Police and army bomb squads need a machine that goes to a suspect object while the operator stays behind cover. They want a tracked bomb disposal robot with an arm, a gripper and a raised camera. It must enter ordinary buildings, climb their stairs, turn on their landings, and pick an object off the floor.

The buyer is an integrator who equips one squad and its van at a time. He adds the squad's own tools at the wrist, so that face must be standard. His chargers suit 48 V packs, and the pack must charge in place or come out. He expects to repair the robot with hand tools and single spare parts.

A stop button on the robot, or a lost link, must cut all drives and leave the arm holding its load. This is a premium product: reliability comes before cost, but sixty a year must bear all tooling.

| Need | Target or limit |
|---|---|
| Volume | 60 a year |
| Mass, for four people to lift | 100 kg at most |
| Width, for doorways | 800 mm at most |
| Chassis length when turning, arm aside | 1,000 mm at most |
| Ground clearance | 60 mm at least |
| Stairs | 35°, treads of 280 mm |
| Speed on the flat | 1.5 m/s at least |
| Payload | 25 kg |
| Reach ahead of the hull | 1,500 mm at least |
| Gripper opening | 250 mm at least |
| Main camera above ground | 700 mm at least |
| Running time | 3 h |
| Sealing | hull IP65; the rest works in rain |
| Wrist tool face | ISO 9409-1-50-4-M6 |

The designer's answer:

**Short on the landing, long on the stairs**

Stairs and landings pull against each other, so I start there. At 35° with 280 mm treads, the nosings lie 280 / cos 35° = 342 mm apart. To rest on two at all times, the track needs more than 684 mm of straight run. A fixed track at the length limit, with wheels 280 mm high over the cleats, has a run of 720 mm. Its centre of gravity may then move by only 720 - 684 = 36 mm before the robot rocks from nosing to nosing, and an arm moves it further than that.

So I take main tracks on a 600 mm wheelbase, 880 mm long overall, and add two flippers on the front axle. Laid down, they put the tip axle 393 mm further forward, for a run of 993 mm, which widens those 36 mm to 309. Folded back, they lie beside the main tracks. A second pair at the rear would help on descents, but needs another shaft and drive, and mass is already short.

On the slope, 105 kg asks for 105 × 9.81 × sin 35° = 591 N. Each track has 44 N m on a pitch radius of 127 mm, so the pair pulls 690 N continuously and 1,260 N at the 80 N m peak. At 900°/s the wheels give 2.5 turns × 0.8 m = 2.0 m/s. That takes 690 W a side, from motors of 750 W.

Those motors are 245 mm long and the hull is 314 mm wide inside, so they cannot share one line. I lay them across the hull, one ahead of the other, with 08B chains of different lengths on equal 16-tooth sprockets. The rear axle slides 4 mm each way to tension the track, and each motor plate then slides to tension its chain.

One 30 mm hollow shaft turns both flippers. Half the robot's weight at their tips asks for 515 N × 0.393 m = 202 N m, against 250 rated. With 25 kg at full reach I estimate 490 N m at most at rest, which the worm and its brake hold. A cone clutch set to slip at 550 N m protects the worm from a fall.

**An arm that reaches far but need not stay long**

From the shoulder to the middle of the jaws is 1,770 mm at full reach. The payload makes 25 × 9.81 × 1.77 = 434 N m there, and the arm's own links add roughly 160, so about 590 N m in all. I want one worm set for several joints, of module 3 with 32 teeth. It is rated at 260 N m and peaks at 400, so a rotary shoulder with it fails. Two 5 kN screw actuators beside the boom have a lever of 130 mm when it is level and 82 mm at 80°. They give 1,295 and 820 N m, and their screws lock themselves.

A fixed boom of the same reach would keep the elbow 1,020 mm from the shoulder at all times. I make it telescopic, 720 to 1,020 mm, so that a heavy object can be drawn in toward the tracks. The tubes are 70 and 50 mm square with 4 mm walls. Where the inner tube leaves its guide it carries about 350 N m. Its section modulus is 10,460 mm³, so the stress is 33 MPa in 6061 with a yield of 240.

The guides' middles lie 180 mm apart at full extension. The payload presses them with about 3.5 kN in all, and the links with 0.9 kN. At a friction of 0.2 that is 880 N. With the boom raised about 40° and the forearm level, the weight along the boom brings it to about 1,020 N, against 1,200 N from the Tr16x4 screw.

The elbow needs 25 × 9.81 × 0.75 = 184 N m for the load and some 22 for forearm and gripper, against 260. Its motor gives 0.20 N m, and 0.20 × 126 × 32 = 806 N m before losses, so a third of that is enough. The waist works mainly on slopes. At 10°, with 25 kg at 1.5 m, it needs about 90 N m of its 120. The roll axis has 25 N m, which holds 25 kg 100 mm off its line. Its bearings stand 49 mm apart, and the front one sees about 3.1 kN against a static rating of 10.2.

In the gripper, a screw pushes a crosshead with 4,400 N. Rods and cranks turn that into about 350 N at each pad when shut and 860 N wide open. Rubber at a friction of 0.6 needs 245 / (2 × 0.6) = 204 N to hold 25 kg. Wet, the shut jaws need at least 0.35, which is to be tested. The jaws ride on parallelograms, so the pads stay parallel up to 281 mm.

**Cables past a sliding joint**

A single 18 mm cable round the telescope would need a bend radius of 7.5 × 18 = 135 mm, and its loop would stand 270 mm high. I put four thin cables loose in an 18 mm conduit instead. The thickest is 6 mm and needs 45 mm, but the conduit itself needs 50. I estimate 51 mm at the worst point of travel, still to be tested; if it falls short, the loop must grow. All the arm's cables rise through the hollow waist, and a slip ring serves the endless roll.

**Sixty a year**

I avoid casting and moulding tools at this volume except for the tracks, which must be pressed round an aramid cord. Most of the rest is plate, bar and tube. The hull has 8 mm sides and ends, a 6 mm deck and a bent 2.5 mm pan, all screwed and bedded in soft sealant, so that any face comes off. Most of it is 6061. Gripper links, spindles and flipper hubs are 7075, and sprockets and gears are C45. The radome, the elbow motor's hood and the shells of gripper and camera head are sintered PA12. Dowels carry the load in the highly stressed joints, and their holes are reamed through both pieces together, so those pairs are replaced as sets.

I buy motors, worm sets, actuators, bearings, cameras, drivers and the 48 V, 20 Ah battery. The stop button and the link's watchdog break one line. It feeds the contactor, the 24 V converter's enable, and the track and flipper drivers' torque-off inputs and brakes.

Assembly starts with the axles in the side plates, then the flipper drive, motors and chains. The end plates and the right side close the frame, and the boards and the floor go in. The deck follows with its waist, then the wheels and tracks. The boom is built on the bench and pinned to the turret; elbow, forearm, gripper and mast come last. The battery lifts out under a hatch with eight screws, which is slow, so daily charging goes through a rear socket.

**Where it stands against the brief**

- Volume: open; only the tracks need moulds, but whether sixty a year bear them takes quotes. Cost: not costed. Reliability: not shown; the drives' life has to be worked out.
- Mass: missed for now. The pieces add up to about 105 kg by estimate. For the lift the 6.2 kg battery must come out, so the hatch needs quick latches that still seal and hold it down; how few of them can press its 3 mm lid evenly on the gasket has to be worked out. That leaves 105 - 6.2 = 98.8 kg, too near the limit for an estimate, so the weights must first be summed from the model and the suppliers' data. If the 100 kg must include the battery, at least 5 kg has to come off the machined parts, and their strength must be worked out again.
- Width: met, 690 mm over the hub caps. Chassis length: met, 880 mm.
- Clearance: met under the hull, 73 mm at the pan's screw heads. The arms of the road rollers hang lower, to 36 mm, but only within 10 mm of the tracks' inner edges. That misses the 60 mm, so narrower rollers must let the arms move out over the tracks.
- Stairs: bridging is met, 993 mm for 684. Thrust without a payload is 690 N for 591, before the tracks' own drag, which must be measured. With 25 kg the climb asks about 730 N, which only the peak pull covers. How long the motors bear that has to be worked out, and whether the centre of gravity, plumbed down on the slope, stays in those 309 mm. Grip and balance are to be tested.
- Speed: met, 2.0 m/s.
- Payload: partly met. On level ground the arm's drives carry 25 kg in every pose, but the hull would tip first in some. Straight ahead it is 25 kg out to 1,500 mm from the waist and 22 at 1,750. Fully sideways it falls to 6 kg. A load pin lets the controller enforce this. The chart is to be tested. To hold 25 kg fully sideways at full reach would take outriggers or ballast, and mass is already over: can the squad turn the hull toward a heavy object and drive closer instead?
- Reach: met, 1,670 mm ahead of the hull at the fingertips. The elbow can stand 518 mm above the floor with 793 mm beyond it, so the floor is in reach.
- Opening: met, 281 mm. Camera: met, 812 mm when level. The mast folds back until it lies flat. On a foot with equal front and rear faces its heel would touch the ears at about 20° and overlap them by 2.1 mm when flat, so their rear faces stand 2.5 mm further in.
- Running time: to be tested; 960 Wh allows 320 W on average.
- Sealing: to be tested. Arm and head only shed rain round sealed units, but the shoulder actuators and the head's servos aren't specified as sealed yet, and must be.
- Hand tools: enough for screws, clips and nuts; pressed bearings need a puller or press, so they must be stocked fitted in their housings, and a hand puller and fitting sleeves supplied for their shafts.
- Single spares: met except for the dowelled pairs and each worm with its wheel, which come as sets. The worm sets must be ordered so that a new wheel runs on an old worm. To part the dowelled pairs, each piece must be reamed alone in a hardened jig; whether the dowels then still share the load has to be worked out, and sixty a year must bear the jigs. The boom's plugs and guides are milled to their batch of tube, so spares must be laid in with each batch.
- Wrist face: partly met; threads, pilot diameter, the 63 mm rim and the 6 mm pin hole on the 50 mm screw circle follow the standard. A rim of 70 mm would not enter a tool that centres on its outside. The pilot is 6.5 mm deep, because at 3.5 mm a longer spigot would hold the faces apart; its depth must still be checked against the standard. 48 V supply and charging in place: met. Stop: met in the circuit; self-locking screws, worms and brakes hold the arm.

Two weak spots remain. I estimate 160 MPa in the deck round the waist at the chart's worst load, and at half as much again it reaches its 240 MPa yield, so jolts and fatigue must be worked out there, and the deck thickened if need be. The rear wheel's spokes stand near its outer face, so it is weaker than the ribbed front wheel. In reverse it meets the kerbs first, so it must get such a rib or be shown to bear the blow.

The model that follows has neither the hatch's latches nor dowelled pairs that can be parted. Please do not release it for building until the weight to be lifted, the rollers' arms, the unsealed units, the depth of the wrist's pilot, the dowelled pairs, the worm sets and both weak spots are right.

design.py (build123d, millimetres) builds the pieces and their assembly, and ends with product, the parts list, where each made piece names the folder of its shop programs. Part 1 of 6:

FILE: design.py
"""Tracked bomb disposal robot: two main tracks, two flippers, a telescopic arm with a linkage gripper, and a camera mast."""

import functools
import math
from contextlib import contextmanager
from itertools import pairwise

from build123d import *


def polar(radius, angle, centre=(0, 0)):
    return centre[0] + radius * math.cos(math.radians(angle)), centre[1] + radius * math.sin(math.radians(angle))


def circle_of(diameter, count, start=0, centre=(0, 0)):
    return [polar(diameter / 2, start + 360 * k / count, centre) for k in range(count)]


def corners(x, y, centre=(0, 0)):
    return [(centre[0] + i * x, centre[1] + j * y) for i in (-1, 1) for j in (-1, 1)]


def bearing_of(a, b):
    """The direction from a to b in degrees."""
    return math.degrees(math.atan2(b[1] - a[1], b[0] - a[0]))


def round_part(start, outside, inside=()):
    """A turned piece along z from start: its outside and its bore as (diameter, up to z), or (diameter, diameter, up to z) for a cone."""
    def side(steps):
        z, points = start, []
        for *d, end in steps:
            points += [(d[0] / 2, z), (d[-1] / 2, end)]
            z = end
        return [p for p, q in zip(points, [None, *points]) if p != q]
    return side(outside), side(inside or [(0, outside[-1][-1])])


# ---------------------------------------------------------------- Standards
LEAD_IN = 0.5  # chamfer on shaft ends, spigots and seats
CENTRE_HOLE = 3  # for the tailstock
BUSH_PLAY, BUSH_BITE = 0.05, 0.04  # a pressed-in bush is so much over its nominal bore and its nominal outside
SLIP, WIDE_SLIP, MILLED_SLIP = 0.04, 0.1, 0.2  # comes off a shaft or spigot that is pushed in by hand
END_GAP = 0.5  # a shaft ends so far short of its hub's face, so that the washer clamps the hub
K5, N7, J7, PLASTIC_FIT = 0.01, 0.02, 0.01, 0.09  # interference of a bearing on its shaft, in a metal seat, a light one, and an acetal one, where shoulder and circlip shut it in
THREAD = {3: 0.5, 4: 0.7, 5: 0.8, 6: 1, 8: 1.25, 10: 1.5, 12: 1.75}  # ISO coarse pitches
CLEAR = {3: 3.4, 4: 4.5, 5: 5.5, 6: 6.6, 8: 9, 10: 11}  # ISO 273 medium
# Threads in metal are set with medium threadlocker, which also seals those that pass through the hull's wall
WASHERS = {"Washer M5": (5.3, 10, 1), "Washer M6": (6.4, 12, 1.6), "Wide washer M8": (8.4, 24, 2), "Lock washer M6": (6.4, 10, 1),
           "Sealing washer M4": (4.5, 8.6, 1), "Sealing washer M6": (6.7, 11, 1)}
COUNTERBORE = {3: 6.5, 4: 8, 5: 10, 6: 11}
KEYS = {3: (3, 1.8, 1.4), 4: (4, 2.5, 1.8), 5: (5, 3, 2.3), 6: (6, 3.5, 2.8), 8: (7, 4, 3.3), 10: (8, 5, 3.3)}  # DIN 6885 width: height, depth in shaft and hub
CIRCLIPS = {12: (11.5, 1, 1.1), 16: (15.2, 1, 1.1), 17: (16.2, 1, 1.1), 20: (19, 1.2, 1.3), 45: (42.5, 1.75, 1.85)}  # DIN 471 shaft: groove, thickness, groove width
BEARINGS = {"6001": (12, 28, 8), "6003": (17, 35, 10), "6005": (25, 47, 12), "6007": (35, 62, 14), "6009": (45, 75, 16), "6801": (12, 21, 5), "6809": (45, 58, 7),
            "30202": (15, 35, 11.75), "3005": (25, 47, 16), "3201": (12, 32, 16), "RB12016": (120, 150, 16)}
SHIM, SHIMS = 1, {8: 14, 16: 22, 20: 28, 30: 42}  # DIN 988 bore: outside. Each is chosen at assembly, 0.1 to 2 thick, to take up the scatter of rolled plate
NIP = 0.2  # a seat is so much shorter than its bearing, so that the clamp presses on the ring
BOTH_SIDES = (0, 180)  # two keys, where one would be crushed
GLAND, GLAND_PITCH = 16, 1.5  # M16 x 1.5 of lamps, cameras, antennas, switch, sockets and breather

# ---------------------------------------------------------------- Tracks and wheels
WHEELBASE, AXLE_Z = 600, 140
FRONT_AXLE, REAR_AXLE = (WHEELBASE / 2, AXLE_Z), (-WHEELBASE / 2, AXLE_Z)
PITCH, CORD, BAND = 20, 2.33, 6  # the pitch line lies so far inside the band
CORD_T, CORD_EDGE = 1, 3  # a ply of aramid cord on the pitch line carries the pull, and ends so far inside the edges
NOSE_W, NOSE_EVERY = 2, 4  # ribs on the mould's core carry the cord, and leave a groove after every fourth tooth
TOOTH_R, TOOTH_SUNK, GAP_R = 4.5, 0.5, 5
CLEAT_H, CLEAT_FOOT, CLEAT_TOP = 9, 18, 10
HORN_W, HORN_H, HORN_FOOT, HORN_TOP, GROOVE_W, GROOVE_H = 10, 5.5, 9, 7, 12, 6  # a horn between every two teeth guides a track in the wheels' groove
MAIN_LANE, FLIPPER_LANE, LANE_PLAY = 31, 25, 1  # rollers and runners bear on the smooth band, between the horns and the teeth
# The teeth stand at the left and the right edge in turn, so that the mould's halves draw out of that lane
WHEEL_TEETH, TIP_TEETH = 40, 14
WHEEL_R, TIP_R = (n * PITCH / math.tau - CORD for n in (WHEEL_TEETH, TIP_TEETH))
TRACK_Y, TRACK_W, WHEEL_W = 216, 76, 68
FLIPPER_Y, FLIPPER_TRACK_W, NARROW_W = 287, 56, 50
FLIPPER_L = 401.4  # takes a track of 68 teeth
FLIPPER_DROP = math.degrees(math.asin((WHEEL_R - TIP_R) / FLIPPER_L))
FLIPPER_SHIFT = math.radians(FLIPPER_DROP) * (WHEEL_R + CORD)
MAIN_LOOP, FLIPPER_LOOP = (WHEEL_R, WHEEL_R, WHEELBASE, 0), (WHEEL_R, TIP_R, FLIPPER_L, FLIPPER_SHIFT)
RIM_D, LIP_D, WEB_T, SPOKES, SPOKE_W, SPOKE_START, WINDOW_R = 233, 216, 10, 5, 14, 0, 7
RIB_D, BACKING_D, BACKING_W = 212, 228, 18  # front and flipper wheel take the kerbs: the spokes stand under the rim's middle, on a rib all round and a backing under the groove
WHEEL_Y, NARROW_Y = TRACK_Y - WHEEL_W / 2, FLIPPER_Y - NARROW_W / 2
JOINT_Y, JOINT_D, JOINT_BOSS, JOINT_PILOT = 256, 100, 104, 72  # where front and flipper wheel are bolted together
JOINT_BOLTS = circle_of(88, SPOKES, SPOKE_START)
FRONT_SEAT_Y, FLIPPER_SEAT_Y = 194, 288  # outer faces of their two bearings
DRIVE_HUB_Y, DRIVE_HUB_L = 216, 30


def grooved(width, radius, before=(), after=()):
    a, b = (width - GROOVE_W) / 2, (width + GROOVE_W) / 2
    return [*before, (2 * radius, a), (2 * (radius - GROOVE_H), b), (2 * radius, width), *after]


DRIVE_WHEEL = round_part(0, grooved(WHEEL_W, WHEEL_R), [(25, WHEEL_W)])
FRONT_WHEEL = round_part(0, grooved(WHEEL_W, WHEEL_R, after=[(JOINT_BOSS, JOINT_Y - WHEEL_Y)]),
                         [(75 - N7, FRONT_SEAT_Y + 16 - WHEEL_Y), (69, JOINT_Y - WHEEL_Y - 3.5), (JOINT_PILOT, JOINT_Y - WHEEL_Y)])
FLIPPER_WHEEL = round_part(JOINT_Y - NARROW_Y - 3, grooved(NARROW_W, WHEEL_R, before=[(JOINT_PILOT - WIDE_SLIP, JOINT_Y - NARROW_Y), (JOINT_BOSS, 0)]),
                           [(69, FLIPPER_SEAT_Y - 16 - NARROW_Y), (75 - N7, NARROW_W)])
IDLER_BORE = [(35 - PLASTIC_FIT, 10), (29, NARROW_W - 10), (35 - PLASTIC_FIT, NARROW_W)]
ROLLER_R, TREAD_W = 35, MAIN_LANE - 2 * LANE_PLAY
TIP_WHEEL = round_part(0, grooved(NARROW_W, TIP_R), IDLER_BORE)
ROLLER_ROOT = 2 * (ROLLER_R - GROOVE_H)  # clear of horns and teeth
ROLLER = round_part(0, [(ROLLER_ROOT, (NARROW_W - TREAD_W) / 2), (2 * ROLLER_R, (NARROW_W - GROOVE_W) / 2), (ROLLER_ROOT, (NARROW_W + GROOVE_W) / 2),
                        (2 * ROLLER_R, (NARROW_W + TREAD_W) / 2), (ROLLER_ROOT, NARROW_W)], IDLER_BORE)
STUB_GAP = 6  # from the plate that carries a stub axle to its wheel
STUB_AXLE = round_part(0, [(28, 4), (21, STUB_GAP), (17 + K5, STUB_GAP + NARROW_W), (16.2, STUB_GAP + NARROW_W + 1.1), (17, 60)])
END_WASHER = round_part(0, [(36, 4)], [(9, 4)])
GEAR_WASHER = round_part(0, [(17, 2.5)], [(4.5, 2.5)])

# ---------------------------------------------------------------- Hull
REAR, FRONT, FLOOR_Z, DECK_Z = -400, 405, 78, 300
HULL_Y, PLATE, DECK_T, PAN_T, PAN_R = 165, 8, 6, 2.5, 5
INNER_Y, SEAM_Y, TOP_Z = HULL_Y - PLATE, HULL_Y - PLATE / 2, DECK_Z - DECK_T
SLOPE = 70  # both ends rise at 45 degrees
KNEE_Z = FLOOR_Z + SLOPE
PAN_LIP, LIP_SCREW_Z, LIP_SCREWS_Y = 18, KNEE_Z + 11, (-126, -42, 42, 126)  # the pan turns up over both end plates
BROW_Z, BROW_T = 245, 8
END_SCREWS_Z = (165, 220, 275)
DECK_SCREWS_X, END_DECK_Y = (-375, -265, -155, -45, 65, 175, 245, 315, 385), (-60, 60)
PAN_SCREWS_X = (-270, -185, -90, 10, 100, 190, 270)
SIDE_POCKETS = [(-215, 107, -45, 173), (-35, 114, 140, 194)]
LONG_POCKET = [(-384, 278), (-384, 228), (-325, 228), (-325, 204), (-152, 204), (-152, 243), (-76, 243), (-76, 204), (118, 204), (118, 243), (152, 243), (152, 96), (228, 96)]
POCKET_ENDS = {-1: [(228, 204), (386, 204), (386, 278)], 1: [(228, 278)]}  # on the left the worm housing needs a flat wall
POCKET_DEPTH, AXLE_PILOT = 5.5, 56
DECK_POCKETS, DECK_POCKET_DEPTH = [(-134, -20, -56, 135), (62, -135, 180, 135)], 3  # in its underside
AXLE_SCREWS = circle_of(74, 6, 30)
LAMP_Y, LAMP_Z, NOSE_CAMERA_Z = 128, 205, 218
TETHER_Z, SWITCH_Y, CHARGE_Y, BREATHER_Y = 255, -55, 55, -110  # in the rear plate
BATTERY_X, SERVICE_X, HATCH_OPENING, SERVICE_OPENING = 3, -236, (82, 244), (164, 244)  # over the battery and over the boards
LID_LAP, HATCH_T, LID_SCREWS_Y = 14, 3, (-110, 0, 110)
GASKET_T, LID_STOP = 3, (4.3, 7, 2)  # a ring at each screw lets the lid squeeze the foam by a third
HANDLE_X, HANDLE_Y, HANDLE_SPAN, HANDLE_H, HANDLE_D, HANDLE_R = (-255, 280), 150, 160, 36, 10, 15
STOP_AT = (-85, -52)
RADOME_AT, RADOME, RADOME_WALL, RADOME_SCREWS = (-361, 25), (52, 230, 28), 2.5, [(0, -105), (0, 105)]
ANTENNAS = [(RADOME_AT[0], RADOME_AT[1] + y) for y in (-50, 50)]
MAST_GROMMET = (-345, -105)

# Electrics in the hull
TRAY_X, TRAY_Z, SHEET_T, SHEET_R, TRAY_LIP = (-385, -60), 200, 2, 2, 22
TRAY_SCREWS = [(-340, 214), (-90, 214)]
DRIVER, CONVERTER, CONTROLLER, CONTACTOR, CHOPPER = (112, 76, 34), (130, 90, 40), (88, 88, 36), (60, 44, 52), (56, 80, 30)
TRACK_DRIVERS, FLIPPER_DRIVER = [(-120, -104), (-120, 104)], (175, 25)
CONVERTER_AT, CONTROLLER_AT, CONTACTOR_AT, CHOPPER_AT = (165, -95), (-335, 100), (112, 115), (84, 25)
CARD, CARD_AT = (90, 72), [(-235, 100), (-235, 0), (-235, -100), (-335, 0), (-335, -100)]
POWER_BOARD, POWER_BOARD_AT = (100, 90), (-138, 0)  # its fuses lie under the service lid
CARD_PLUGS = {"in": (-36, 15.5), "out": (-36, -15.5), "a": (36, 15.5), "b": (36, -15.5)}
POWER_PLUGS = {"from contactor": (-39, 0), "to contactor": (-11, 0), "plus": (8, 0), "minus": (30, 0), "right": (0, -34), "flipper": (0, -21), "converter": (0, 21), "left": (0, 34),
               "stop": (44, 14), "coil": (41, 24), "controller": (28, 40), "chopper": (-45, -29),
               "left run": (44, -4), "flipper run": (44, -13), "converter run": (44, -22), "right run": (44, -31)}
TRAY_VENT = 56  # a hole under each board lets air to its underside
GROMMET_Y, GROMMET_HOLE, SOCKET_H = {-1: 52, 1: -55.5}, 14, 4
BOX_FOOT, BOARD_T, BOARD_LIFT, BOARD_EDGE = 3, 1.6, 6, 4.5
BATTERY, BATTERY_PLAY, BATTERY_TRAY_L, BATTERY_WALL = (78, 240, 218), 0.5, 276, 40
BATTERY_GRIP, BATTERY_WELL, BATTERY_PAD, BATTERY_PADS = 24, (80, 58), (60, 40, 6), [(0, -80), (0, 80)]
BATTERY_BAIL, BATTERY_FINGERS = 12, (78, 24)
BATTERY_STOP, BATTERY_STOP_HOLES = (66, 11, 8), [(-24, 0), (24, 0)]
BATTERY_STOPS = [(0, way * (BATTERY[1] / 2 + BATTERY_PLAY + BATTERY_STOP[1] / 2)) for way in (-1, 1)]
BATTERY_STUDS = [(x, y) for x, _ in BATTERY_STOP_HOLES for _, y in BATTERY_STOPS]

# ---------------------------------------------------------------- Track drive
CHAIN_PITCH, CHAIN_ROLLER, SPROCKET_TEETH = 12.7, 8.5, 16  # ISO 606 08B
SPROCKET_R = CHAIN_PITCH / 2 / math.sin(math.pi / SPROCKET_TEETH)
CHAIN_SPAN = {-1: 8 * CHAIN_PITCH, 1: 16 * CHAIN_PITCH}  # the motors lie one ahead of the other
SPROCKET_Y, SPROCKET_T, SPROCKET_L = 136, 7, 22
SPROCKET = round_part(0, [(70, SPROCKET_T), (32, SPROCKET_L)], [(20, SPROCKET_L)])
MOTOR_Y, MOTOR_PLATE, MOTOR_PLATE_T, TRACK_MOTOR_L = 116, (-47, 44, 59), 8, 245  # the plate's two ends and half height
POST_X, POST_Z, POST_D, NUT_BAR = 30, 52, 14, (76, 12, 10)  # the chain runs 6.5 clear of the posts, and is set to sag 2 to 3
MOTOR_POSTS, TRACK_MOTOR_SCREWS = corners(POST_X, POST_Z), circle_of(70, 4, 45)
# The rear axle slides so far each way to tension the track
TAKE_UP, SLIDE_FLANGE, SLIDE_SCREWS = 4, 120, circle_of(100, 6, 30)
SLIDE_SEAL, SLIDE_GROOVE = (75, 3), (4, 2.3)  # the flange slides on an O-ring: bore and cord; its groove's width and depth
TENSION_BLOCK, TENSION_SCREWS, PUSH_SCREW_Z = (16, 36, 12), [(0, -11), (0, 11)], 5.5
TENSION_AT = (REAR_AXLE[0] + SLIDE_FLANGE / 2 + TAKE_UP + 2 + TENSION_BLOCK[0] / 2, AXLE_Z)
# The motor's plate slides further, for 2 % of wear in the long chain. A jack screw in the rear plate pushes on its arm, and its four screws then clamp it, all from outside
CHAIN_TAKE_UP, JACK_ARM_X, JACK_L = 8, -385, 30
JACK_Y, JACK_Z = MOTOR_Y + MOTOR_PLATE_T / 2, AXLE_Z + POST_Z
MOTOR_SPACER = round_part(MOTOR_PLATE_T, [(POST_D, INNER_Y - MOTOR_Y)], [(CLEAR[6], INNER_Y - MOTOR_Y)])
REAR_SEATS, REAR_SEAL = (-7, 27), 40  # from the hull's outer face
AXLE_HOUSING = round_part(-PLATE, [(AXLE_PILOT - WIDE_SLIP, 0), (SLIDE_FLANGE, 8), (58, 48)], [(47 - N7, REAR_SEATS[0] + 12), (41, REAR_SEATS[1]), (47 - N7, 48)])
HALF_AXLE = round_part(END_GAP, [(20 - SLIP, SPROCKET_L), (25 + K5, HULL_Y + REAR_SEATS[1] + 12 - SPROCKET_Y), (30, DRIVE_HUB_Y - SPROCKET_Y),
                                 (25 - SLIP, DRIVE_HUB_Y + DRIVE_HUB_L - SPROCKET_Y - END_GAP)])
HALF_AXLE_KEYS = (SPROCKET_L / 2, DRIVE_HUB_Y + DRIVE_HUB_L / 2 - SPROCKET_Y)

# ---------------------------------------------------------------- Suspension
SWING_PIVOT, ROLLER_X, STRUT_FOOT, STRUT_TOP = (25, 98), 88, (72, 97), (135, 226)
ROLLER_Z = AXLE_Z - WHEEL_R + ROLLER_R
SWING_Y, SWING_T, STRUT_Y, STRUT_EYE, SWING_TRAVEL = 172.75, 12, 198.5, 11.5, 18
SWING_ROLLER, SWING_EYE = (ROLLER_X - SWING_PIVOT[0], ROLLER_Z - SWING_PIVOT[1]), (STRUT_FOOT[0] - SWING_PIVOT[0], STRUT_FOOT[1] - SWING_PIVOT[1])
STRUT_L, STRUT_STROKE = math.dist(STRUT_FOOT, STRUT_TOP), 12.1  # the strut bottoms at the end of the arm's travel
JOURNAL, SLEEVE_L = 14, (20, 40)  # a sleeve is clamped on its broad foot, and an eye turns on its end
SHORT_SLEEVE = round_part(0, [(24, 7.5), (JOURNAL - SLIP, SLEEVE_L[0])], [(8.4, SLEEVE_L[0])])
LONG_SLEEVE = round_part(0, [(24, 6), (24, 19, 25), (19, 27.5), (JOURNAL - SLIP, SLEEVE_L[1])], [(8.4, SLEEVE_L[1])])

# ---------------------------------------------------------------- Flippers
FLIPPER_PLATE_Y, FLIPPER_PLATE_T, FLIPPER_ROOT_R, FLIPPER_TIP_R, FLIPPER_BEVEL = 318, 10, 95, 34, 2
FLIPPER_POCKET, FLIPPER_SKIN = (44, 88), 3  # between these radii behind the hub, on the inner face
BLADE_POCKET = [(50, -42), (130, -42), (300, -6), (300, 24), (150, 42), (50, 42)]  # on the same face
TIP_NUT, TIP_NUT_T, TIP_TRAVEL = (-8, 16, 8), 8, (-8, 3)  # a screw in the tip's edge draws the axle out: its nut's two ends and half width
TIP_CORNER = 27  # the tip is flattened under that screw's head
SUPPORT_X, SUPPORT_STEP, SUPPORT_Z, SUPPORT_L = 215, 57, 60, 170
SUPPORT_T = FLIPPER_PLATE_Y - FLIPPER_Y + FLIPPER_LANE / 2 - LANE_PLAY  # it reaches over the horns
SUPPORT_SOLE = AXLE_Z - WHEEL_R + 0.2 - SUPPORT_Z
SUPPORT_SCREWS = [(SUPPORT_X + k * SUPPORT_STEP, SUPPORT_Z - AXLE_Z) for k in (-1, 0, 1)]
HUB_T, CAP_T, CAP_R, HUB_D = 11, 6, 4, 80
SHAFT_TAPER = (1.7, 1)  # length and depth of the lead-in at its ends, for the bushes and the seals' lips
SHAFT_D, SHAFT_BORE, SHAFT_Y, HUB_KEY_Y, CLUTCH_KEY_Y = 30, 14, FLIPPER_PLATE_Y + FLIPPER_PLATE_T + HUB_T, 316, 121
HUB_BARREL, HUB_SCREWS, HUB_DOWELS = 48, circle_of(64, 6, 30), circle_of(64, 2)
BUSH_SEATS, AXLE_END, SEAL_DEPTH = (-PLATE, 90), 128.5, 4.5  # from the hull's outer face
# Each hub is shut in between its cap and a shim on a bronze washer. The left shim centres the worm wheel on its worm, and the right one sets the float
THRUST_WASHER, END_FLOAT = (30.2, 47, 1.5), 0.1
HUB_START = HULL_Y + AXLE_END + THRUST_WASHER[2] + END_FLOAT + SHIM - FLIPPER_PLATE_Y - FLIPPER_PLATE_T
FLIPPER_HUB = round_part(HUB_START, [(HUB_BARREL - SLIP, 0), (HUB_D, HUB_T)], [(SHAFT_D, HUB_T)])
CAP_THREAD, CAP_PINS = (16, 1.5, -16, -3), circle_of(44, 2, 90)  # a pin spanner screws the cap into the shaft
CAP_TAP = (19, 26)  # tapped and drilled so deep
HUB_CAP = round_part(CAP_THREAD[2], [(CAP_THREAD[0], CAP_THREAD[3]), (13.7, 0), (HUB_D, CAP_T)])
HOLLOW_AXLE = round_part(-PLATE, [(AXLE_PILOT - SLIP, 0), (90, 8), (53, FRONT_SEAT_Y - HULL_Y), (45 + K5, FLIPPER_SEAT_Y - HULL_Y), (42.5, FLIPPER_SEAT_Y - HULL_Y + 1.85), (45, AXLE_END)],
                         [(34, BUSH_SEATS[0] + 30), (32, BUSH_SEATS[1]), (34, AXLE_END - SEAL_DEPTH), (37, AXLE_END)])

# ---------------------------------------------------------------- One worm set for flippers, waist and elbow
# Bought as a pair: a hardened and ground worm, and a throated wheel of aluminium bronze. Flank pressure 470 MPa at 260 N m and 580 at 400, against 660 allowed in running (DIN 3996);
# 680 at rest when the flippers' clutch slips. The worm's thrust is then 11.5 kN, on tapered roller bearings
WORM_MODULE, WORM_D, WORM_WHEEL_TEETH, WORM_FACE, WORM_BACKLASH = 3, 36, 32, 24, 0.35
WORM_LEAD, WORM_ANGLE = math.pi * WORM_MODULE, math.degrees(math.atan(WORM_MODULE / WORM_D))
WORM_CENTRES = (WORM_D + WORM_MODULE * WORM_WHEEL_TEETH) / 2
WORM_HALF, WORM_THREAD_HALF, WORM_SHAFT, WORM_CASE_HALF = 38, 22, 15, 29
WORM_FLANGE_X, WORM_FLANGE_T, WHEEL_ROOM = -52, 16, 106
WORM_BEARING_W = BEARINGS["30202"][2]
FLANGE_PILOT, FLANGE_PILOT_L = 54, 4  # it brings the near bearing into line with the far one
WORM = round_part(-WORM_HALF, [(26, -WORM_THREAD_HALF), (WORM_D + 2 * WORM_MODULE, WORM_THREAD_HALF), (26, WORM_HALF)], [(WORM_SHAFT, WORM_HALF)])
WORM_RIM = [(98, 104, 3 - WORM_FACE / 2), (104, WORM_FACE / 2 - 3), (104, 98, WORM_FACE / 2)]
WORM_WEB, WORM_WEB_T = (62, 82), 12
WORM_WHEEL = round_part(-WORM_FACE / 2, WORM_RIM, [(45, WORM_FACE / 2)])
WORM_SPACER = round_part(0, [(22, -WORM_FLANGE_X - WORM_HALF)], [(15.1, -WORM_FLANGE_X - WORM_HALF)])  # faced to suit, so that the worm's bearings have no play
WORM_FLANGE_SCREWS, WORM_MOTOR_SCREWS = corners(23, 23), circle_of(44, 4, 45)
# The housing is half filled with grease, and closed by the hull's wall and a screwed cover, both on a sealant that stays soft
HOUSING_D, HOUSING_FOOT, HOUSING_ROOF, HOUSING_MOUTH = 116, 13, 15, 94
NIPPLE_AT, VENT_AT = (30, WORM_CENTRES), (-30, WORM_CENTRES)  # fresh grease goes in at one end of the worm, and the old comes out at the other
WORM_COVER_D, WORM_COVER_T, WORM_COVER_PILOT, WORM_COVER_SCREWS = 114, 4, 2, circle_of(105, 6)
WORM_FEET = [(-60, 26), (63, 24), (-47, -47), (-34, 102), (40, 102)]
WORM_DOWEL, WORM_DOWELS = 10, [(64, 42), (-18, 102)]  # they take the worm's thrust and fix the mesh
WORM_SEAL, WORM_SEAL_Z = (42, 55, 7), 42
HOUSING_TOP = WORM_SEAL_Z + WORM_SEAL[2]
READ_HEAD_SCREWS, RING_SEAT, RING_Z = [(-7, 50), (7, 50)], 40, HOUSING_TOP + 2
RING_T, RING_L, RING_HUB, RING_SCREWS = 8, 15, 52, (225, 315)  # two set screws hold the encoder's ring, so that it and the cover slide off along the shaft
FLIPPER_WORM_Y, WAIST_WORM_Z = INNER_Y - WORM_CASE_HALF, TOP_Z - WORM_CASE_HALF

# The flippers' wheel is pinched between two steel cones by two nested disc springs. The nut is set by a torque test, so that they slip at 550 N m; 25 kg at full reach asks 490 at most.
# That takes 17 kN at a friction of 0.10, and the springs' full 28 kN at 0.06. With the cover slid back, a hook spanner reaches the nut
CONE_D, CONE_ANGLE, CONE_TOP, CONE_KEY_Z, CONE_KEYS = 70, 12, 19, 9, (90, 270)
DISC_SPRING_D, DISC_SPRING_T, DISC_SPRING_H = 90, 3.5, 4.7


def cone_d(z):
    return round(CONE_D - (WORM_FACE - 2 * z) * math.tan(math.radians(CONE_ANGLE)), 2)


CLUTCH_WHEEL = round_part(-WORM_FACE / 2, WORM_RIM, [(CONE_D, cone_d(1), -1), (cone_d(1), 1), (cone_d(1), CONE_D, WORM_FACE / 2)])
CLUTCH_CONE = round_part(2, [(cone_d(2), CONE_D, WORM_FACE / 2), (CONE_D, WORM_FACE / 2 + 1), (DISC_SPRING_D + 2, CONE_TOP)], [(45, CONE_TOP)])
CLUTCH_THREAD, CLUTCH_SCREW_Z = (45, 1.5, WORM_SEAL_Z - 0.5, 24.65), -23
CLUTCH_HUB = round_part(-28, [(48, -17), (CONE_D, -WORM_FACE / 2), (CONE_D, cone_d(2), -2), (45 - SLIP, 22), (42.6, CLUTCH_THREAD[3]), (45, CLUTCH_THREAD[2]),
                              (WORM_SEAL[0], RING_Z), (RING_SEAT - SLIP, RING_Z + RING_L)],
                        [(SHAFT_D, RING_Z + RING_L)])

# ---------------------------------------------------------------- Turret
WAIST_X, WAIST_SEAT, WAIST_PILOT, BASE_FLOOR = 290, 16, 64, 4
WAIST_TOP = WAIST_SEAT + 16
BASE_CIRCLE, BASE_EXTRA = 170, (90, 135)  # two more screws spread the arm's pull on the left, where no worm housing stiffens the deck
BASE_SCREWS = circle_of(BASE_CIRCLE, 8, 22.5) + [polar(BASE_CIRCLE / 2, a) for a in BASE_EXTRA]
TABLE_SCREWS = [polar(52, a + half) for a in (-35, -12, 12, 35) for half in (0, 180)]
TURRET_BASE = round_part(-3, [(WAIST_PILOT - SLIP, 0), (190, WAIST_TOP - NIP)], [(57, BASE_FLOOR), (140, WAIST_SEAT), (150 - N7, WAIST_TOP - NIP)])
BASE_POCKET, BASE_POCKET_DEPTH, BASE_RIB = (146, 184), 12, 16  # its underside is pocketed between these diameters, but for a rib at each screw
CLAMP_RING = round_part(0, [(190, 7)], [(140, 7)])
TABLE_Z, TABLE_T, TABLE_D = DECK_Z + WAIST_TOP + 8, 10, 220
TURRET_PLATE = round_part(-10, [(84 - SLIP, -8), (131, 0), (TABLE_D, TABLE_T)], [(30, TABLE_T)])
TABLE_POCKET, TABLE_SKIN, TABLE_RIB = (136, 208), 4, 24  # its underside is pocketed between these diameters, but for a rib under each cheek
TABLE_WELL, TABLE_WELLS = 18, circle_of(57, 8, 22.5)  # round pockets inside its pilot
WAIST_CABLES = list(zip([*circle_of(16, 6, 30), (0, 0), (10.5, 0)], (6, 6, 6, 5, 6, 5, 4, 3)))  # place and diameter in the seal
SPINDLE_LIFT = DECK_Z + WAIST_SEAT - WAIST_WORM_Z
SPINDLE_TOP = SPINDLE_LIFT + 16 - NIP
WAIST_SPINDLE = round_part(-RING_Z - RING_L, [(RING_SEAT - SLIP, -RING_Z), (WORM_SEAL[0], 1 - WORM_SEAL_Z), (45 - SLIP, -13.85), (42.5, -12), (45 - SLIP, 12), (54, SPINDLE_LIFT - 7),
                                         (131, SPINDLE_LIFT), (120 + K5, SPINDLE_TOP)], [(26, SPINDLE_LIFT), (84, SPINDLE_TOP)])
SHOULDER, ROD_BASE, CHEEK_Y, CHEEK_T = (265, 474), (352, 368), 37, 12
CHEEK_REAR, CHEEK_WINDOW, CHEEK_SCREWS_X = -72, (-15, 7, 15, 39), (-62, -24, 24, 82)  # the cables leave by the window
CHEEK_FRONT, CHEEK_NOSE, CHEEK_DOWELS_X = 97, 47, (-38, 38)  # the dowels hold both cheeks' bores in line
PIN_FLAT = (9, 8.5)  # a set screw in each cheek locks the shoulder pin: its flats' height and width
ROD_Y, ROD_EYE = 74, 19.5
ROD_STROKE, ROD_CLOSED, ROD_GEARBOX, ROD_NECK = 170, 306, 55, 21  # 60 of the rod stay in the case when it is right out
SHOULDER_PIN_L, LOAD_PIN_L = CHEEK_Y + CHEEK_T, ROD_Y + ROD_EYE / 2 + 0.25


def clipped_pin(d, half):
    groove, _, width = CIRCLIPS[d]
    return round_part(-half - 4, [(d - SLIP, -half - width), (groove, -half), (d - SLIP, half), (groove, half + width), (d - SLIP, half + 4)])


SHOULDER_PIN, LOAD_PIN = clipped_pin(20, SHOULDER_PIN_L + SHIM), clipped_pin(16, LOAD_PIN_L + SHIM)
LOAD_HEAD_D, LOAD_HEAD_L = 28, 16  # the actuators stand on a pin that measures their force; its amplifier is on the left
ROD_SPACER_L = ROD_Y - ROD_EYE / 2 - 0.25 - CHEEK_Y - CHEEK_T
ROD_SPACER = round_part(0, [(26, ROD_SPACER_L)], [(16.1, ROD_SPACER_L)])

# ---------------------------------------------------------------- Boom: u along it from the shoulder, v across
BOOM_ANGLE, BOOM_RANGE = 37, (0, 80)  # the actuators' whole stroke
OUTER, INNER, TUBE_WALL = 70, 50, 4  # drawn tube, EN 754-8
PLUG_PLAY, PLUG_LEAD = 0.3, 1  # plugs and guides are milled to the measured size of each batch of tube, less their play
OUTER_U, INNER_U, STROKE = (-42, 592), (318, 855), (-200, 100)
COLLAR_U, COLLAR_L, COLLAR_V, COLLAR_SCREWS = 375, 40, 52, [(-10, 43.5), (10, 43.5)]
ANCHOR_U, ANCHOR_H, ANCHOR_SCREWS = 341, 22, [(0, -16), (0, 16)]
SADDLE_U, SADDLE_H, SADDLE_SCREWS = 200, 13, [(0, -26), (0, 26)]  # it holds the cables on the boom's left side
ROOT_END, ROOT_SCREWS = 48, [(24, -24), (24, 24)]
RETAINER_T, RETAINER_SCREWS = 4, corners(24.5, 24.5)
GEAR_MODULE, GEAR_TEETH, GEAR_FACE, GEAR_HUB, GEAR_BACKLASH = 1.5, 38, 12, 8, 0.1
GEAR_CENTRES, GEAR_D = GEAR_MODULE * GEAR_TEETH, GEAR_MODULE * (GEAR_TEETH + 2)
SPUR_GEAR = round_part(-GEAR_HUB, [(22, 0), (GEAR_D, GEAR_FACE)], [(12, GEAR_FACE)])
GEAR_U = ROOT_END + GEAR_HUB
CASE_U, CASE_LUG, EXTEND_PLATE_T = (14, 45, 78), 10, 5
CASE_SCREWS, SMALL_MOTOR_SCREWS = [(-30, 17), (30, 17), (-28, -28), (28, -28)], circle_of(35, 4, 45)
LEAD, NUT_FLANGE, NUT_D, NUT_SCREWS = 4, 6, 24, circle_of(34, 4, 45)  # Tr16x4
GUIDE_L, GUIDE_PLAY, MOUTH_L, MOUTH_T, INSERT_HOLE = 30, 0.3, 30, 12, 5
WIPER_T, WIPER_BITE, WIPER_FREE = 2, 0.3, 1.5  # a rubber lip on the mouth wipes the inner tube, and its plate stays so far off
WIPER_SCREWS = corners(30.5, 15) + corners(15, 30.5)
DRAIN_U, DRAIN_SLOT, DRAIN_HOLE = 92, (8, 56), 4.5  # what gets past it leaves by a slot ahead of the greased gears; their case has a hole at its lowest point
TAIL_U = INNER_U[0] - GUIDE_L
TAIL_SCREW_U, TAIL_SCREWS_V, MOUTH_SCREW_U = INNER_U[0] + 16, (-13, 13), OUTER_U[1] - 18

# ---------------------------------------------------------------- Elbow and forearm: a along it from the elbow, b across
ELBOW, ELBOW_RANGE, FOREARM_ANGLE = (920, 44), (-144, 6), -40
SPIGOT_U, SPIGOT_L, SPIGOT_SCREWS = INNER_U[1] - ELBOW[0], 50, corners(16, 12, (26, 0))
COVER_SCREWS, HOOD_SCREWS = circle_of(114, 6), [(-25, 80), (10, 80)]
ELBOW_COVER = round_part(-5, [(WHEEL_ROOM - WIDE_SLIP, 0), (122, 4), (70, 6)], [(58 - N7, 3), (54, 6)])
FOREARM_Y, FOREARM_T, FOREARM_A, FOREARM_B, LID_T = 45, 6, (-78, 243), (-36, 108), 2
ELBOW_SHAFT = round_part(-FOREARM_Y, [(45 - SLIP, FOREARM_Y)], [(14, FOREARM_Y)])
ELBOW_SPACER = round_part(0, [(49, 13)], [(45.1, 13)])
ELBOW_SCREWS, ELBOW_DOWELS = circle_of(32, 3, 90), circle_of(32, 3, 30)  # the dowels carry the torque
HOOD_U, HOOD_V, HOOD_Y, HOOD_WALL = (-272, 20), (13, 98), 43, 2.5
LOOP_V, LOOP_R, LOOP_U, HOOD_SOCKET_V, HOOD_HOLE, LOOP_THREAD = 46, 64, 262, 79, (-105, 28), 20  # the travelling loop
CONDUIT_D, CONDUIT_BORE = 18, 14
LOOP_CABLES = {"elbow": (6, -3.5, 0), "roll": (5, 1, 3.5), "grip": (5, 1, -3.5), "wrist camera": (4, 4.5, 0)}  # diameter and place in its bore
BULKHEAD_A, BULKHEAD_T, BULKHEAD_SCREWS_B = (196, 227), 16, (-22, 30, 95)
BULKHEAD_POCKET, ROLL_MOTOR_POCKET, ROLL_MOTOR_WALL = (-28, 69, 28, 103), (-28, 26.5, 28, 103), 6
# The rear bearing lies in a boss, 49 from the front one. 25 kg put 3.1 kN on that, and the elbow's peak 6.2 kN, against static ratings of 10.2 kN in front and 11.1 behind
ROLL_BOSS_D, ROLL_BOSS_L, ROLL_SHOULDER = 55, 21, 2
REAR_BEARING_A = BULKHEAD_A[0] - ROLL_BOSS_L + ROLL_SHOULDER
TOP_SCREWS_A, BOTTOM_SCREW_Y, WRIST_CAMERA_A = (-62, 60, 180), 26, 219.5
WRIST_CABLE, SMALL_GROMMET_HOLE, HOOD_GROMMET_HOLE = (186, 0), 7, 11
ROLL_GAP = BULKHEAD_A[1] - BULKHEAD_A[0] - BULKHEAD_T
ROLL_TEETH, PINION_TEETH, PINION_HUB = 42, 22, 4
ROLL_CENTRES = GEAR_MODULE * (ROLL_TEETH + PINION_TEETH) / 2
ROLL_GEAR = round_part(-1.5, [(42, 0), (GEAR_MODULE * (ROLL_TEETH + 2), GEAR_FACE), (42, GEAR_FACE + 1.5)], [(30, GEAR_FACE + 1.5)])
ROLL_SPACER_L = BULKHEAD_A[0] + BULKHEAD_T - REAR_BEARING_A - BEARINGS["3005"][2]
ROLL_SPACER = round_part(-ROLL_SPACER_L, [(31, -4), (38, 0)], [(25.1, 0)])
ROLL_PINION = round_part(-PINION_HUB, [(22, 0), (GEAR_MODULE * (PINION_TEETH + 2), GEAR_FACE), (17, GEAR_FACE + 1.3)], [(12, GEAR_FACE + 1.3)])
WRIST_SCREWS, WRIST_PILOT, WRIST_FACE = circle_of(50, 4, 45), 31.5, 11  # ISO 9409-1-50-4-M6
WRIST_RIM, WRIST_PILOT_DEPTH, WRIST_PIN = 63, 6.5, [(25, 0)]  # the pin hole is for the squad's own tools
ROLL_THREAD = (25, 1.5, -75, -67)
SLIP_RING_D, SLIP_RING_L, SLIP_RING_POST, SLIP_RING_SCREWS = 16, 30, 30, [(-33, 0), (33, 0)]  # it lies in the spindle's rear end
ROLL_SPINDLE = round_part(ROLL_THREAD[2], [(25, ROLL_THREAD[3]), (22.6, -64.35), (25 - SLIP, -30.5), (30 - SLIP, -15.5), (35 - SLIP, -ROLL_SHOULDER), (42, 1), (WRIST_RIM, WRIST_FACE)],
                          [(SLIP_RING_D, ROLL_THREAD[2] + SLIP_RING_L), (12, WRIST_FACE - WRIST_PILOT_DEPTH), (WRIST_PILOT, WRIST_FACE)])

# ---------------------------------------------------------------- Gripper: g along it from the forearm's end
CRANK_PIVOT, LINK_PIVOT, LINK_L, LINK_ANGLE, LINK_T = (235, 84), (250, 46), 165, -4, 12
CRANK_R, CRANK_ANGLE, CROSSHEAD_PIN, ROD_KNEE = 43, 66, (88, 48), (0.72, 14)
FRAME_GAP, FRAME_T, STRAP_T, PIN_D = 6.5, 8, 6, 8  # the frame's plates, and the straps: pull rods and jaw seats
FRAME_W, FINGER_W = FRAME_GAP + FRAME_T, FRAME_GAP + STRAP_T
JAW_L, JAW_FACE, PAD_T, PAD_FROM, OPENING_MOST = 150, -52.5, 4, 64, 281
JAW_BOLTS, JAW_DOWELS, JAW_PIN = [(35, -8), (51, -39)], [(35, -39), (51, -10)], (LINK_PIVOT[0] - CRANK_PIVOT[0], LINK_PIVOT[1] - CRANK_PIVOT[1])
LUG_BOLT, LUG_DOWEL, BLOCK_BOLT, BLOCK_DOWEL = (27, 32), (38, 32), (127, 34), (117.5, 34)  # the dowels carry the load, and the screws only clamp
BLOCK_G, BELL_L, BELL_W, FLANGE_FACE, FLANGE_END = (112, 132), 40, 48, WRIST_FACE + 10, 45
WAY, WAY_END, WAY_PLAY, RUNNER, RUNNER_T, RUNNER_SCREW = 23, 105, 0.05, (-8, 20), 2.5, 15.5  # the crosshead slides on two bronze runners between the plates' milled edges
BELL_SCREWS, SHELL_SCREWS = corners(19, 19), [(70, -31), (70, 31), (205, -42), (205, 42)]
FINGER_PIN, FRAME_PIN = (round_part(-2, [(12, 0), (PIN_D - SLIP, grip), (6, grip + 0.8), (PIN_D - SLIP, grip + 2.5)]) for grip in (2 * FINGER_W + SHIM, 2 * FRAME_W + SHIM))
GRIP_FLANGE = round_part(WRIST_FACE - 3, [(WRIST_PILOT - SLIP, WRIST_FACE), (82, FLANGE_END)], [(12, FLANGE_END)])
SHELL_ROWS = [(3, 44, 43, 2.6), (28, 50, 48, 2.8), (58, 58, 50, 2.8), (90, 66, 50, 2.6), (120, 70, 49, 2.5), (150, 68, 48, 2.5), (178, 69, 46, 2.5),
              (202, 83, 44, 2.5), (224, 99, 42, 2.6), (242, 99, 39, 2.8), (256, 80, 36, 2.8), (268, 52, 34, 2.8), (282, 35, 31, 3), (300, 31, 28, 3.2)]  # g, half width, half height, fullness
SHELL_WALL, SHELL_SLOT = 2.5, 17
CRANK_PIN = polar(CRANK_R, LINK_ANGLE + CRANK_ANGLE, CRANK_PIVOT)
PULL_ROD_L = math.dist(CROSSHEAD_PIN, CRANK_PIN)


def crosshead_travel(opening):
    """How far the crosshead stands from its drawn place when the pads are so far apart."""
    angle = math.degrees(math.asin((opening / 2 - JAW_FACE + PAD_T - CRANK_PIVOT[1]) / LINK_L))
    g, b = polar(CRANK_R, angle + CRANK_ANGLE, CRANK_PIVOT)
    return round(g - math.sqrt(PULL_ROD_L**2 - (b - CROSSHEAD_PIN[1]) ** 2) - CROSSHEAD_PIN[0], 2)


# ---------------------------------------------------------------- Mast and head
MAST_AT, MAST_HINGE_Z, MAST_D, MAST_WALL, MAST_Z = (-378, -120), 326, 28, 2, (342, 625)
FOOT_SLOT, FOOT_EAR, FOOT_SCREWS, PLUG_L = 18, 12, [(0, -15), (0, 15)], 24
MAST_HEEL = round_part(-12, [(MAST_D, MAST_Z[0] - MAST_HINGE_Z), (MAST_D - 2 * MAST_WALL - 0.2, MAST_Z[0] - MAST_HINGE_Z + PLUG_L)])
STAY_Z, STAY_REACH, STAY_FOOT, STAY_SIDE, STAY_SCREWS = 412, 28, (-118, 316), 3, [(-10, 8), (10, 8)]
MAST_CABLE_Z, MAST_BUSH = 385, 10
TILT_Z, PAN_ANGLE, TILT_ANGLE = 722, 30, 15
HEAD_R, HEAD_FLOOR, HEAD_Y, HEAD_WALL, HEAD_LID_T = 55, -60, 35, 6, 6
HEAD_SCREWS = [(-HEAD_R + 5, HEAD_FLOOR + 5), (HEAD_R - 5, HEAD_FLOOR + 5), polar(HEAD_R - 4, 50), polar(HEAD_R - 4, 130)]
HEAD_OUTLET, HEAD_OUTLET_D, DRIP_R = (-40, -22), 7, 25  # the camera's cable leaves by the floor, out of the camera's sweep, and hangs in a drip loop
SERVO_SCREWS, SERVO_T, D_FLAT = corners(17, 17), 26, 5
HEAD_NECK = round_part(-92, [(44, 82, -76), (82, HEAD_FLOOR)], [(35 - N7, -81), (30, HEAD_FLOOR)])
PAN_CLIP_Z = HEAD_FLOOR + HEAD_WALL + SERVO_T
PAN_SPINDLE = round_part(MAST_Z[1] - TILT_Z - PLUG_L, [(MAST_D - 2 * MAST_WALL - 0.2, MAST_Z[1] - TILT_Z), (MAST_D, -93), (21, -91), (17 + K5, -80), (15, HEAD_FLOOR + HEAD_WALL),
                                                       (12 - SLIP, PAN_CLIP_Z), (11.5, PAN_CLIP_Z + 1.1), (12 - SLIP, PAN_CLIP_Z + 3)], [(7.5, PAN_CLIP_Z + 3)])
YOKE_Y, YOKE_T = 42, 4
TILT_SHAFT = round_part(-YOKE_Y - YOKE_T, [(12 + K5, HEAD_Y + HEAD_LID_T), (14.5, YOKE_Y), (12 + K5, YOKE_Y + YOKE_T)])  # pressed in up to its collar
CAMERA_X, CAMERA_Z, CAMERA_SCREWS = (-52, 90), (58, 122), [(-38, 75), (8, 75), (-15, 105)]
BEZEL_L, BEZEL_PROUD, SEAM = 22, 2, 1  # the camera's front cap; the groove where two parts of a bought case meet


# ================================================================ Features
CUT = Mode.SUBTRACT


def facing(origin, normal, x=None):
    return Plane(origin, x_dir=x or ((0, 1, 0) if abs(normal[0]) > 0.99 else (1, 0, 0)), z_dir=normal)


def top(z):
    return Plane.XY.offset(z)


def under(z):
    """The underside at z; its y runs the other way."""
    return facing((0, 0, z), (0, 0, -1))


def mirrored(spots):
    return [(x, -y) for x, y in spots]


def outline(points, radius=0):
    """A polygon; a third number, or radius, rounds a corner."""
    with BuildSketch(mode=Mode.PRIVATE) as s:
        turn = sum(a[0] * b[1] - a[1] * b[0] for a, b in pairwise([*points, points[0]]))
        Polygon(*[p[:2] for p in points][:: 1 if turn > 0 else -1], align=None)
        for x, y, *r in points:
            if r := r[0] if r else radius:
                fillet(s.vertices().sort_by_distance((x, y, 0))[0], r)
    return s.sketch


def block(x0, y0, x1, y1, radius=0):
    return outline([(x0, y0), (x1, y0), (x1, y1), (x0, y1)], radius)


def square(x, y, radius=0):
    return block(-x / 2, -y / 2, x / 2, y / 2, radius)


def discs(d, spots=((0, 0),)):
    with BuildSketch(mode=Mode.PRIVATE) as s, Locations(*spots):
        Circle(d / 2)
    return s.sketch


def lozenge(a, ra, b, rb):
    """Two circles and their common tangents."""
    way, lean = bearing_of(a, b), math.degrees(math.acos((ra - rb) / math.dist(a, b)))
    with BuildSketch(mode=Mode.PRIVATE) as s:
        with BuildLine():
            ThreePointArc(polar(ra, way + lean, a), polar(ra, way + 180, a), polar(ra, way - lean, a))
            Line(polar(ra, way - lean, a), polar(rb, way - lean, b))
            ThreePointArc(polar(rb, way - lean, b), polar(rb, way, b), polar(rb, way + lean, b))
            Line(polar(rb, way + lean, b), polar(ra, way + lean, a))
        make_face()
    return s.sketch


def slots(d, spots, ahead=TAKE_UP):
    """Oblong holes that let a piece slide back along x by the take-up, and so far ahead."""
    return Sketch([lozenge((x - ahead, y), d / 2, (x + TAKE_UP, y), d / 2).face() for x, y in spots])


def pad(sketch, z0, z1, mode=Mode.ADD, on=Plane.XY):
    extrude(on.offset(z0) * sketch, z1 - z0, dir=on.z_dir, mode=mode)

def rod(d, z0, z1, spots=((0, 0),), mode=Mode.ADD, on=Plane.XY):
    pad(discs(d, spots), z0, z1, mode, on)


def chamfered(shape):
    """The section of a turned piece, with a lead-in on each outer corner that has room for one."""
    points = [*shape[0], *shape[1][::-1]]
    section = []
    for a, b, c in zip(points[-1:] + points, points, points[1:] + points[:1]):
        before, after = math.dist(a, b), math.dist(b, c)
        turn = ((b[0] - a[0]) * (c[1] - b[1]) - (b[1] - a[1]) * (c[0] - b[0])) / before / after
        if turn > 0.8 and b[0] and min(before, after) > 1.35:
            section += [tuple(p + (q - p) * LEAD_IN / far for p, q in zip(b, to)) for to, far in ((a, before), (c, after))]
        else:
            section.append(b)
    return section


def turned(shape):
    revolve(Plane.XZ * outline(chamfered(shape)), Axis.Z)


def sink(on, spots, section):
    """Holes of a stepped section, as (diameter, depth), under the face on."""
    with BuildPart(mode=Mode.PRIVATE) as tool:
        points = [(0, 0), *((d / 2, -depth) for d, depth in section)]
        revolve(Plane.XZ * outline(points if not points[-1][0] else [*points, (0, points[-1][1])]), Axis.Z)
    add([on.location * Pos(x, y) * tool.part.solid() for x, y in spots], mode=CUT)


def holes(on, spots, d, depth):
    sink(on, spots, [(d, 0), (d, depth)])


def tapped(on, spots, m, depth):
    """Blind threads, tapped half a pitch and drilled three pitches deeper."""
    core, cut, end = round(m - THREAD[m] + 0.01, 1), round(depth + THREAD[m] / 2, 1), depth + 3 * THREAD[m]
    sink(on, spots, [(m, 0), (m, cut), (core, cut), (core, end), (0, end + core / 2 / math.tan(math.radians(70)))])


def reamed(on, spots, d, depth):
    """Blind holes for dowels, which end in the drill's point."""
    sink(on, spots, [(d, 0), (d, depth), (d - 0.2, depth), (d - 0.2, depth + 0.5), (0, depth + 0.5 + (d - 0.2) / 2 / math.tan(math.radians(70)))])


def countersunk(on, spots, m, depth):
    sink(on, spots, [(2.24 * m, 0), (CLEAR[m], (2.24 * m - CLEAR[m]) / 2), (CLEAR[m], depth)])


def counterbored(on, spots, m, seat_depth, depth):
    sink(on, spots, [(COUNTERBORE[m], 0), (COUNTERBORE[m], seat_depth), (CLEAR[m], seat_depth), (CLEAR[m], depth)])


def seat(on, spots, d, depth):
    """A bored seat with its lead-in."""
    sink(on, spots, [(d + 2 * LEAD_IN, 0), (d, LEAD_IN), (d, depth)])


def keyway(bore, width, z0, z1, angles=(0,)):
    for angle in angles:
        pad(Rot(0, 0, angle) * block(0, -width / 2, bore / 2 + KEYS[width][2], width / 2), z0, z1, CUT)


def keyseat(d, width, length, z, angles=(0,)):
    shape = lozenge((0, z - (length - width) / 2), width / 2, (0, z + (length - width) / 2), width / 2)
    for angle in angles:
        pad(shape, d / 2 - KEYS[width][1], d, CUT, Plane.YZ.rotated((0, 0, angle)))


def tooth_angle(module, teeth, backlash, r, pressure=20):
    """Half the angle that an involute tooth takes up at the radius r."""
    pitch = module * teeth / 2
    involute = lambda r: math.tan(a := math.acos(min(pitch * math.cos(math.radians(pressure)) / r, 1))) - a
    return math.degrees((math.pi * module / 2 - backlash) / (2 * pitch) + involute(pitch) - involute(r))


def gear_outline(module, teeth, backlash):
    """Involute teeth, one of them on +x."""
    pitch = module * teeth / 2
    root, tip, half = pitch - 1.2 * module, pitch + module, functools.partial(tooth_angle, module, teeth, backlash)
    foot = root + 0.25 * module
    with BuildSketch(mode=Mode.PRIVATE) as s:
        with BuildLine():
            for a in (360 * k / teeth for k in range(teeth)):
                spread = half(foot) + math.degrees(0.27 * module / root)
                for way in (-1, 1):
                    Line(polar(root, a + way * spread), polar(foot, a + way * half(foot)))
                    ThreePointArc(*(polar(r, a + way * half(r)) for r in (foot, pitch, tip)))
                ThreePointArc(polar(tip, a - half(tip)), polar(tip, a), polar(tip, a + half(tip)))
                Line(polar(root, a + spread), polar(root, a + 360 / teeth - spread))
        make_face()
    return s.sketch


def plain_turned(shape):
    with BuildPart() as p:
        turned(shape)
    return p.part


def flat_plate(sketch, thickness, *drilled):
    """A cut plate with holes, as (diameter, spots)."""
    with BuildPart() as p:
        pad(sketch, 0, thickness)
        for d, spots in drilled:
            rod(d, 0, thickness, spots, CUT)
    return p.part


def shifted(spots, by):
    return [(x + by[0], y + by[1]) for x, y in spots]


def turned_by(spots, angle):
    return [polar(math.hypot(*p), bearing_of((0, 0), p) + angle) for p in spots]


# ================================================================ Hull
def motor_centre(side):
    return REAR_AXLE[0] + CHAIN_SPAN[side], AXLE_Z


def slope_faces(lift=0):
    """The middle of each sloping end of the hull, as x, z and the way it faces."""
    return [(x + way * lift * math.sqrt(0.5), FLOOR_Z + SLOPE / 2 - lift * math.sqrt(0.5), way) for x, way in ((REAR + SLOPE / 2, -1), (FRONT - SLOPE / 2, 1))]


def lip_faces():
    return [(REAR - PAN_T, -1), (FRONT + PAN_T, 1)]


def end_screws():
    return [(x, z) for x in (REAR + PLATE / 2, FRONT - PLATE / 2) for z in END_SCREWS_Z]


def both_ways(spot):
    return [(-spot[0], spot[1]), spot]


def side_plate(side):
    """x and y are the robot's length and height; the pockets face the inside of the hull."""
    inside = 0 if side < 0 else PLATE - POCKET_DEPTH
    with BuildPart() as p:
        pad(outline([(REAR, KNEE_Z, PAN_R), (REAR + SLOPE, FLOOR_Z, PAN_R), (FRONT - SLOPE, FLOOR_Z, PAN_R), (FRONT, KNEE_Z, PAN_R), (FRONT, TOP_Z), (REAR, TOP_Z)]), 0, PLATE)
        for pocket in (outline(LONG_POCKET + POCKET_ENDS[side], 11), *(block(*corners, 12) for corners in SIDE_POCKETS)):
            pad(pocket, inside, inside + POCKET_DEPTH, CUT)
        face = top(PLATE)
        pad(slots(AXLE_PILOT, [REAR_AXLE]), 0, PLATE, CUT)
        holes(face, [FRONT_AXLE], AXLE_PILOT, PLATE)
        holes(face, shifted(SLIDE_SCREWS, REAR_AXLE) + shifted(AXLE_SCREWS, FRONT_AXLE), 6, PLATE)
        holes(face, shifted(TENSION_SCREWS, TENSION_AT), 5, PLATE)
        if side > 0:
            holes(face, shifted(WORM_FEET, FRONT_AXLE), 6, PLATE)
            holes(face, shifted(WORM_DOWELS, FRONT_AXLE), WORM_DOWEL, PLATE)
        holes(face, both_ways(SWING_PIVOT) + both_ways(STRUT_TOP), 8, PLATE)
        holes(face, shifted(MOTOR_POSTS, motor_centre(side)), CLEAR[6], PLATE)
        holes(face, end_screws() + TRAY_SCREWS, CLEAR[4], PLATE)
        tapped(facing((0, TOP_Z, PLATE / 2), (0, 1, 0)), [(x, 0) for x in DECK_SCREWS_X], 4, 11)
        tapped(facing((0, FLOOR_Z, PLATE / 2), (0, -1, 0)), [(x, 0) for x in PAN_SCREWS_X], 4, 9)
        for x, z, way in slope_faces():
            tapped(facing((x, z, PLATE / 2), (way, -1, 0), (0, 0, 1)), [(0, 0)], 4, 9)
    return p.part


def make_right_side():
    return side_plate(-1)


def make_left_side():
    return side_plate(1)


def end_plate(sockets, pockets, brow):
    """x runs across the hull and y up; z = 0 is the inside."""
    with BuildPart() as p:
        pad(block(-INNER_Y, KNEE_Z + 2.5, INNER_Y, TOP_Z), 0, PLATE)
        if brow:
            pad(block(-INNER_Y, BROW_Z, INNER_Y, TOP_Z), PLATE, PLATE + BROW_T)
            pad(block(-138, BROW_Z + 5, 138, TOP_Z - 17, 10), 0, BROW_T + POCKET_DEPTH, CUT)
        for pocket in pockets:
            pad(block(*pocket, 10), 0, POCKET_DEPTH, CUT)
        holes(top(PLATE), sockets, GLAND, PLATE)
        holes(top(PLATE), [(y, LIP_SCREW_Z) for y in LIP_SCREWS_Y], 4, PLATE)
        tapped(facing((0, TOP_Z, PLATE / 2), (0, 1, 0)), [(y, 0) for y in END_DECK_Y], 4, 11)
        for way in (-1, 1):
            tapped(facing((way * INNER_Y, 0, PLATE / 2), (way, 0, 0)), [(z, 0) for z in END_SCREWS_Z], 4, 9)
    return p.part


def make_front_plate():
    return end_plate([(-LAMP_Y, LAMP_Z), (0, NOSE_CAMERA_Z), (LAMP_Y, LAMP_Z)], [(x, KNEE_Z + PAN_LIP, x + 78, BROW_Z - 5) for x in (-100, 22)], True)


def make_rear_plate():
    sockets, half = [(-y, TETHER_Z) for y in (0, SWITCH_Y, CHARGE_Y, BREATHER_Y)], JACK_Y - 9
    with BuildPart() as p:
        add(end_plate(sockets, [(-half, KNEE_Z + PAN_LIP, half, TETHER_Z - 19)], False))
        holes(top(PLATE), both_ways((JACK_Y, JACK_Z)), 6, PLATE)
    return p.part


def feet_of(size, at):
    """The two studs that hold a bought box."""
    return shifted([(0, way * (size[1] / 2 - 6)) for way in (-1, 1)], at)


def floor_studs():
    boxes = ((DRIVER, FLIPPER_DRIVER), (CONVERTER, CONVERTER_AT), (CONTACTOR, CONTACTOR_AT), (CHOPPER, CHOPPER_AT))
    return [spot for size, at in boxes for spot in feet_of(size, at)] + shifted(BATTERY_STUDS, (BATTERY_X, 0))


def make_floor_pan():
    heel, rim = PAN_T * math.tan(math.radians(22.5)), SLOPE + PAN_LIP
    inside = [(REAR, SLOPE), (REAR + SLOPE, 0), (FRONT - SLOPE, 0), (FRONT, SLOPE)]
    outside = [(FRONT + PAN_T, SLOPE - heel), (FRONT - SLOPE + heel, -PAN_T), (REAR + SLOPE - heel, -PAN_T), (REAR - PAN_T, SLOPE - heel)]
    with BuildPart() as p:
        pad(outline([(REAR, rim), *((*at, PAN_R) for at in inside), (FRONT, rim), (FRONT + PAN_T, rim), *((*at, PAN_R + PAN_T) for at in outside), (REAR - PAN_T, rim)]), -HULL_Y, HULL_Y, on=Plane.XZ)
        holes(top(0), [(x, y) for x in PAN_SCREWS_X for y in (-SEAM_Y, SEAM_Y)], CLEAR[4], PAN_T)
        holes(top(0), floor_studs(), 4, PAN_T)
        for x, z, way in slope_faces(PAN_T):
            holes(facing((x, 0, z - FLOOR_Z), (way, 0, -1), (0, 1, 0)), [(-SEAM_Y, 0), (SEAM_Y, 0)], CLEAR[4], PAN_T)
        for x, way in lip_faces():
            holes(facing((x, 0, LIP_SCREW_Z - FLOOR_Z), (way, 0, 0)), [(y, 0) for y in LIP_SCREWS_Y], CLEAR[4], PAN_T)
    return p.part


def deck_screws():
    return [(x, y) for x in DECK_SCREWS_X for y in (-SEAM_Y, SEAM_Y)] + [(x, y) for x in (REAR + PLATE / 2, FRONT - PLATE / 2) for y in END_DECK_Y]
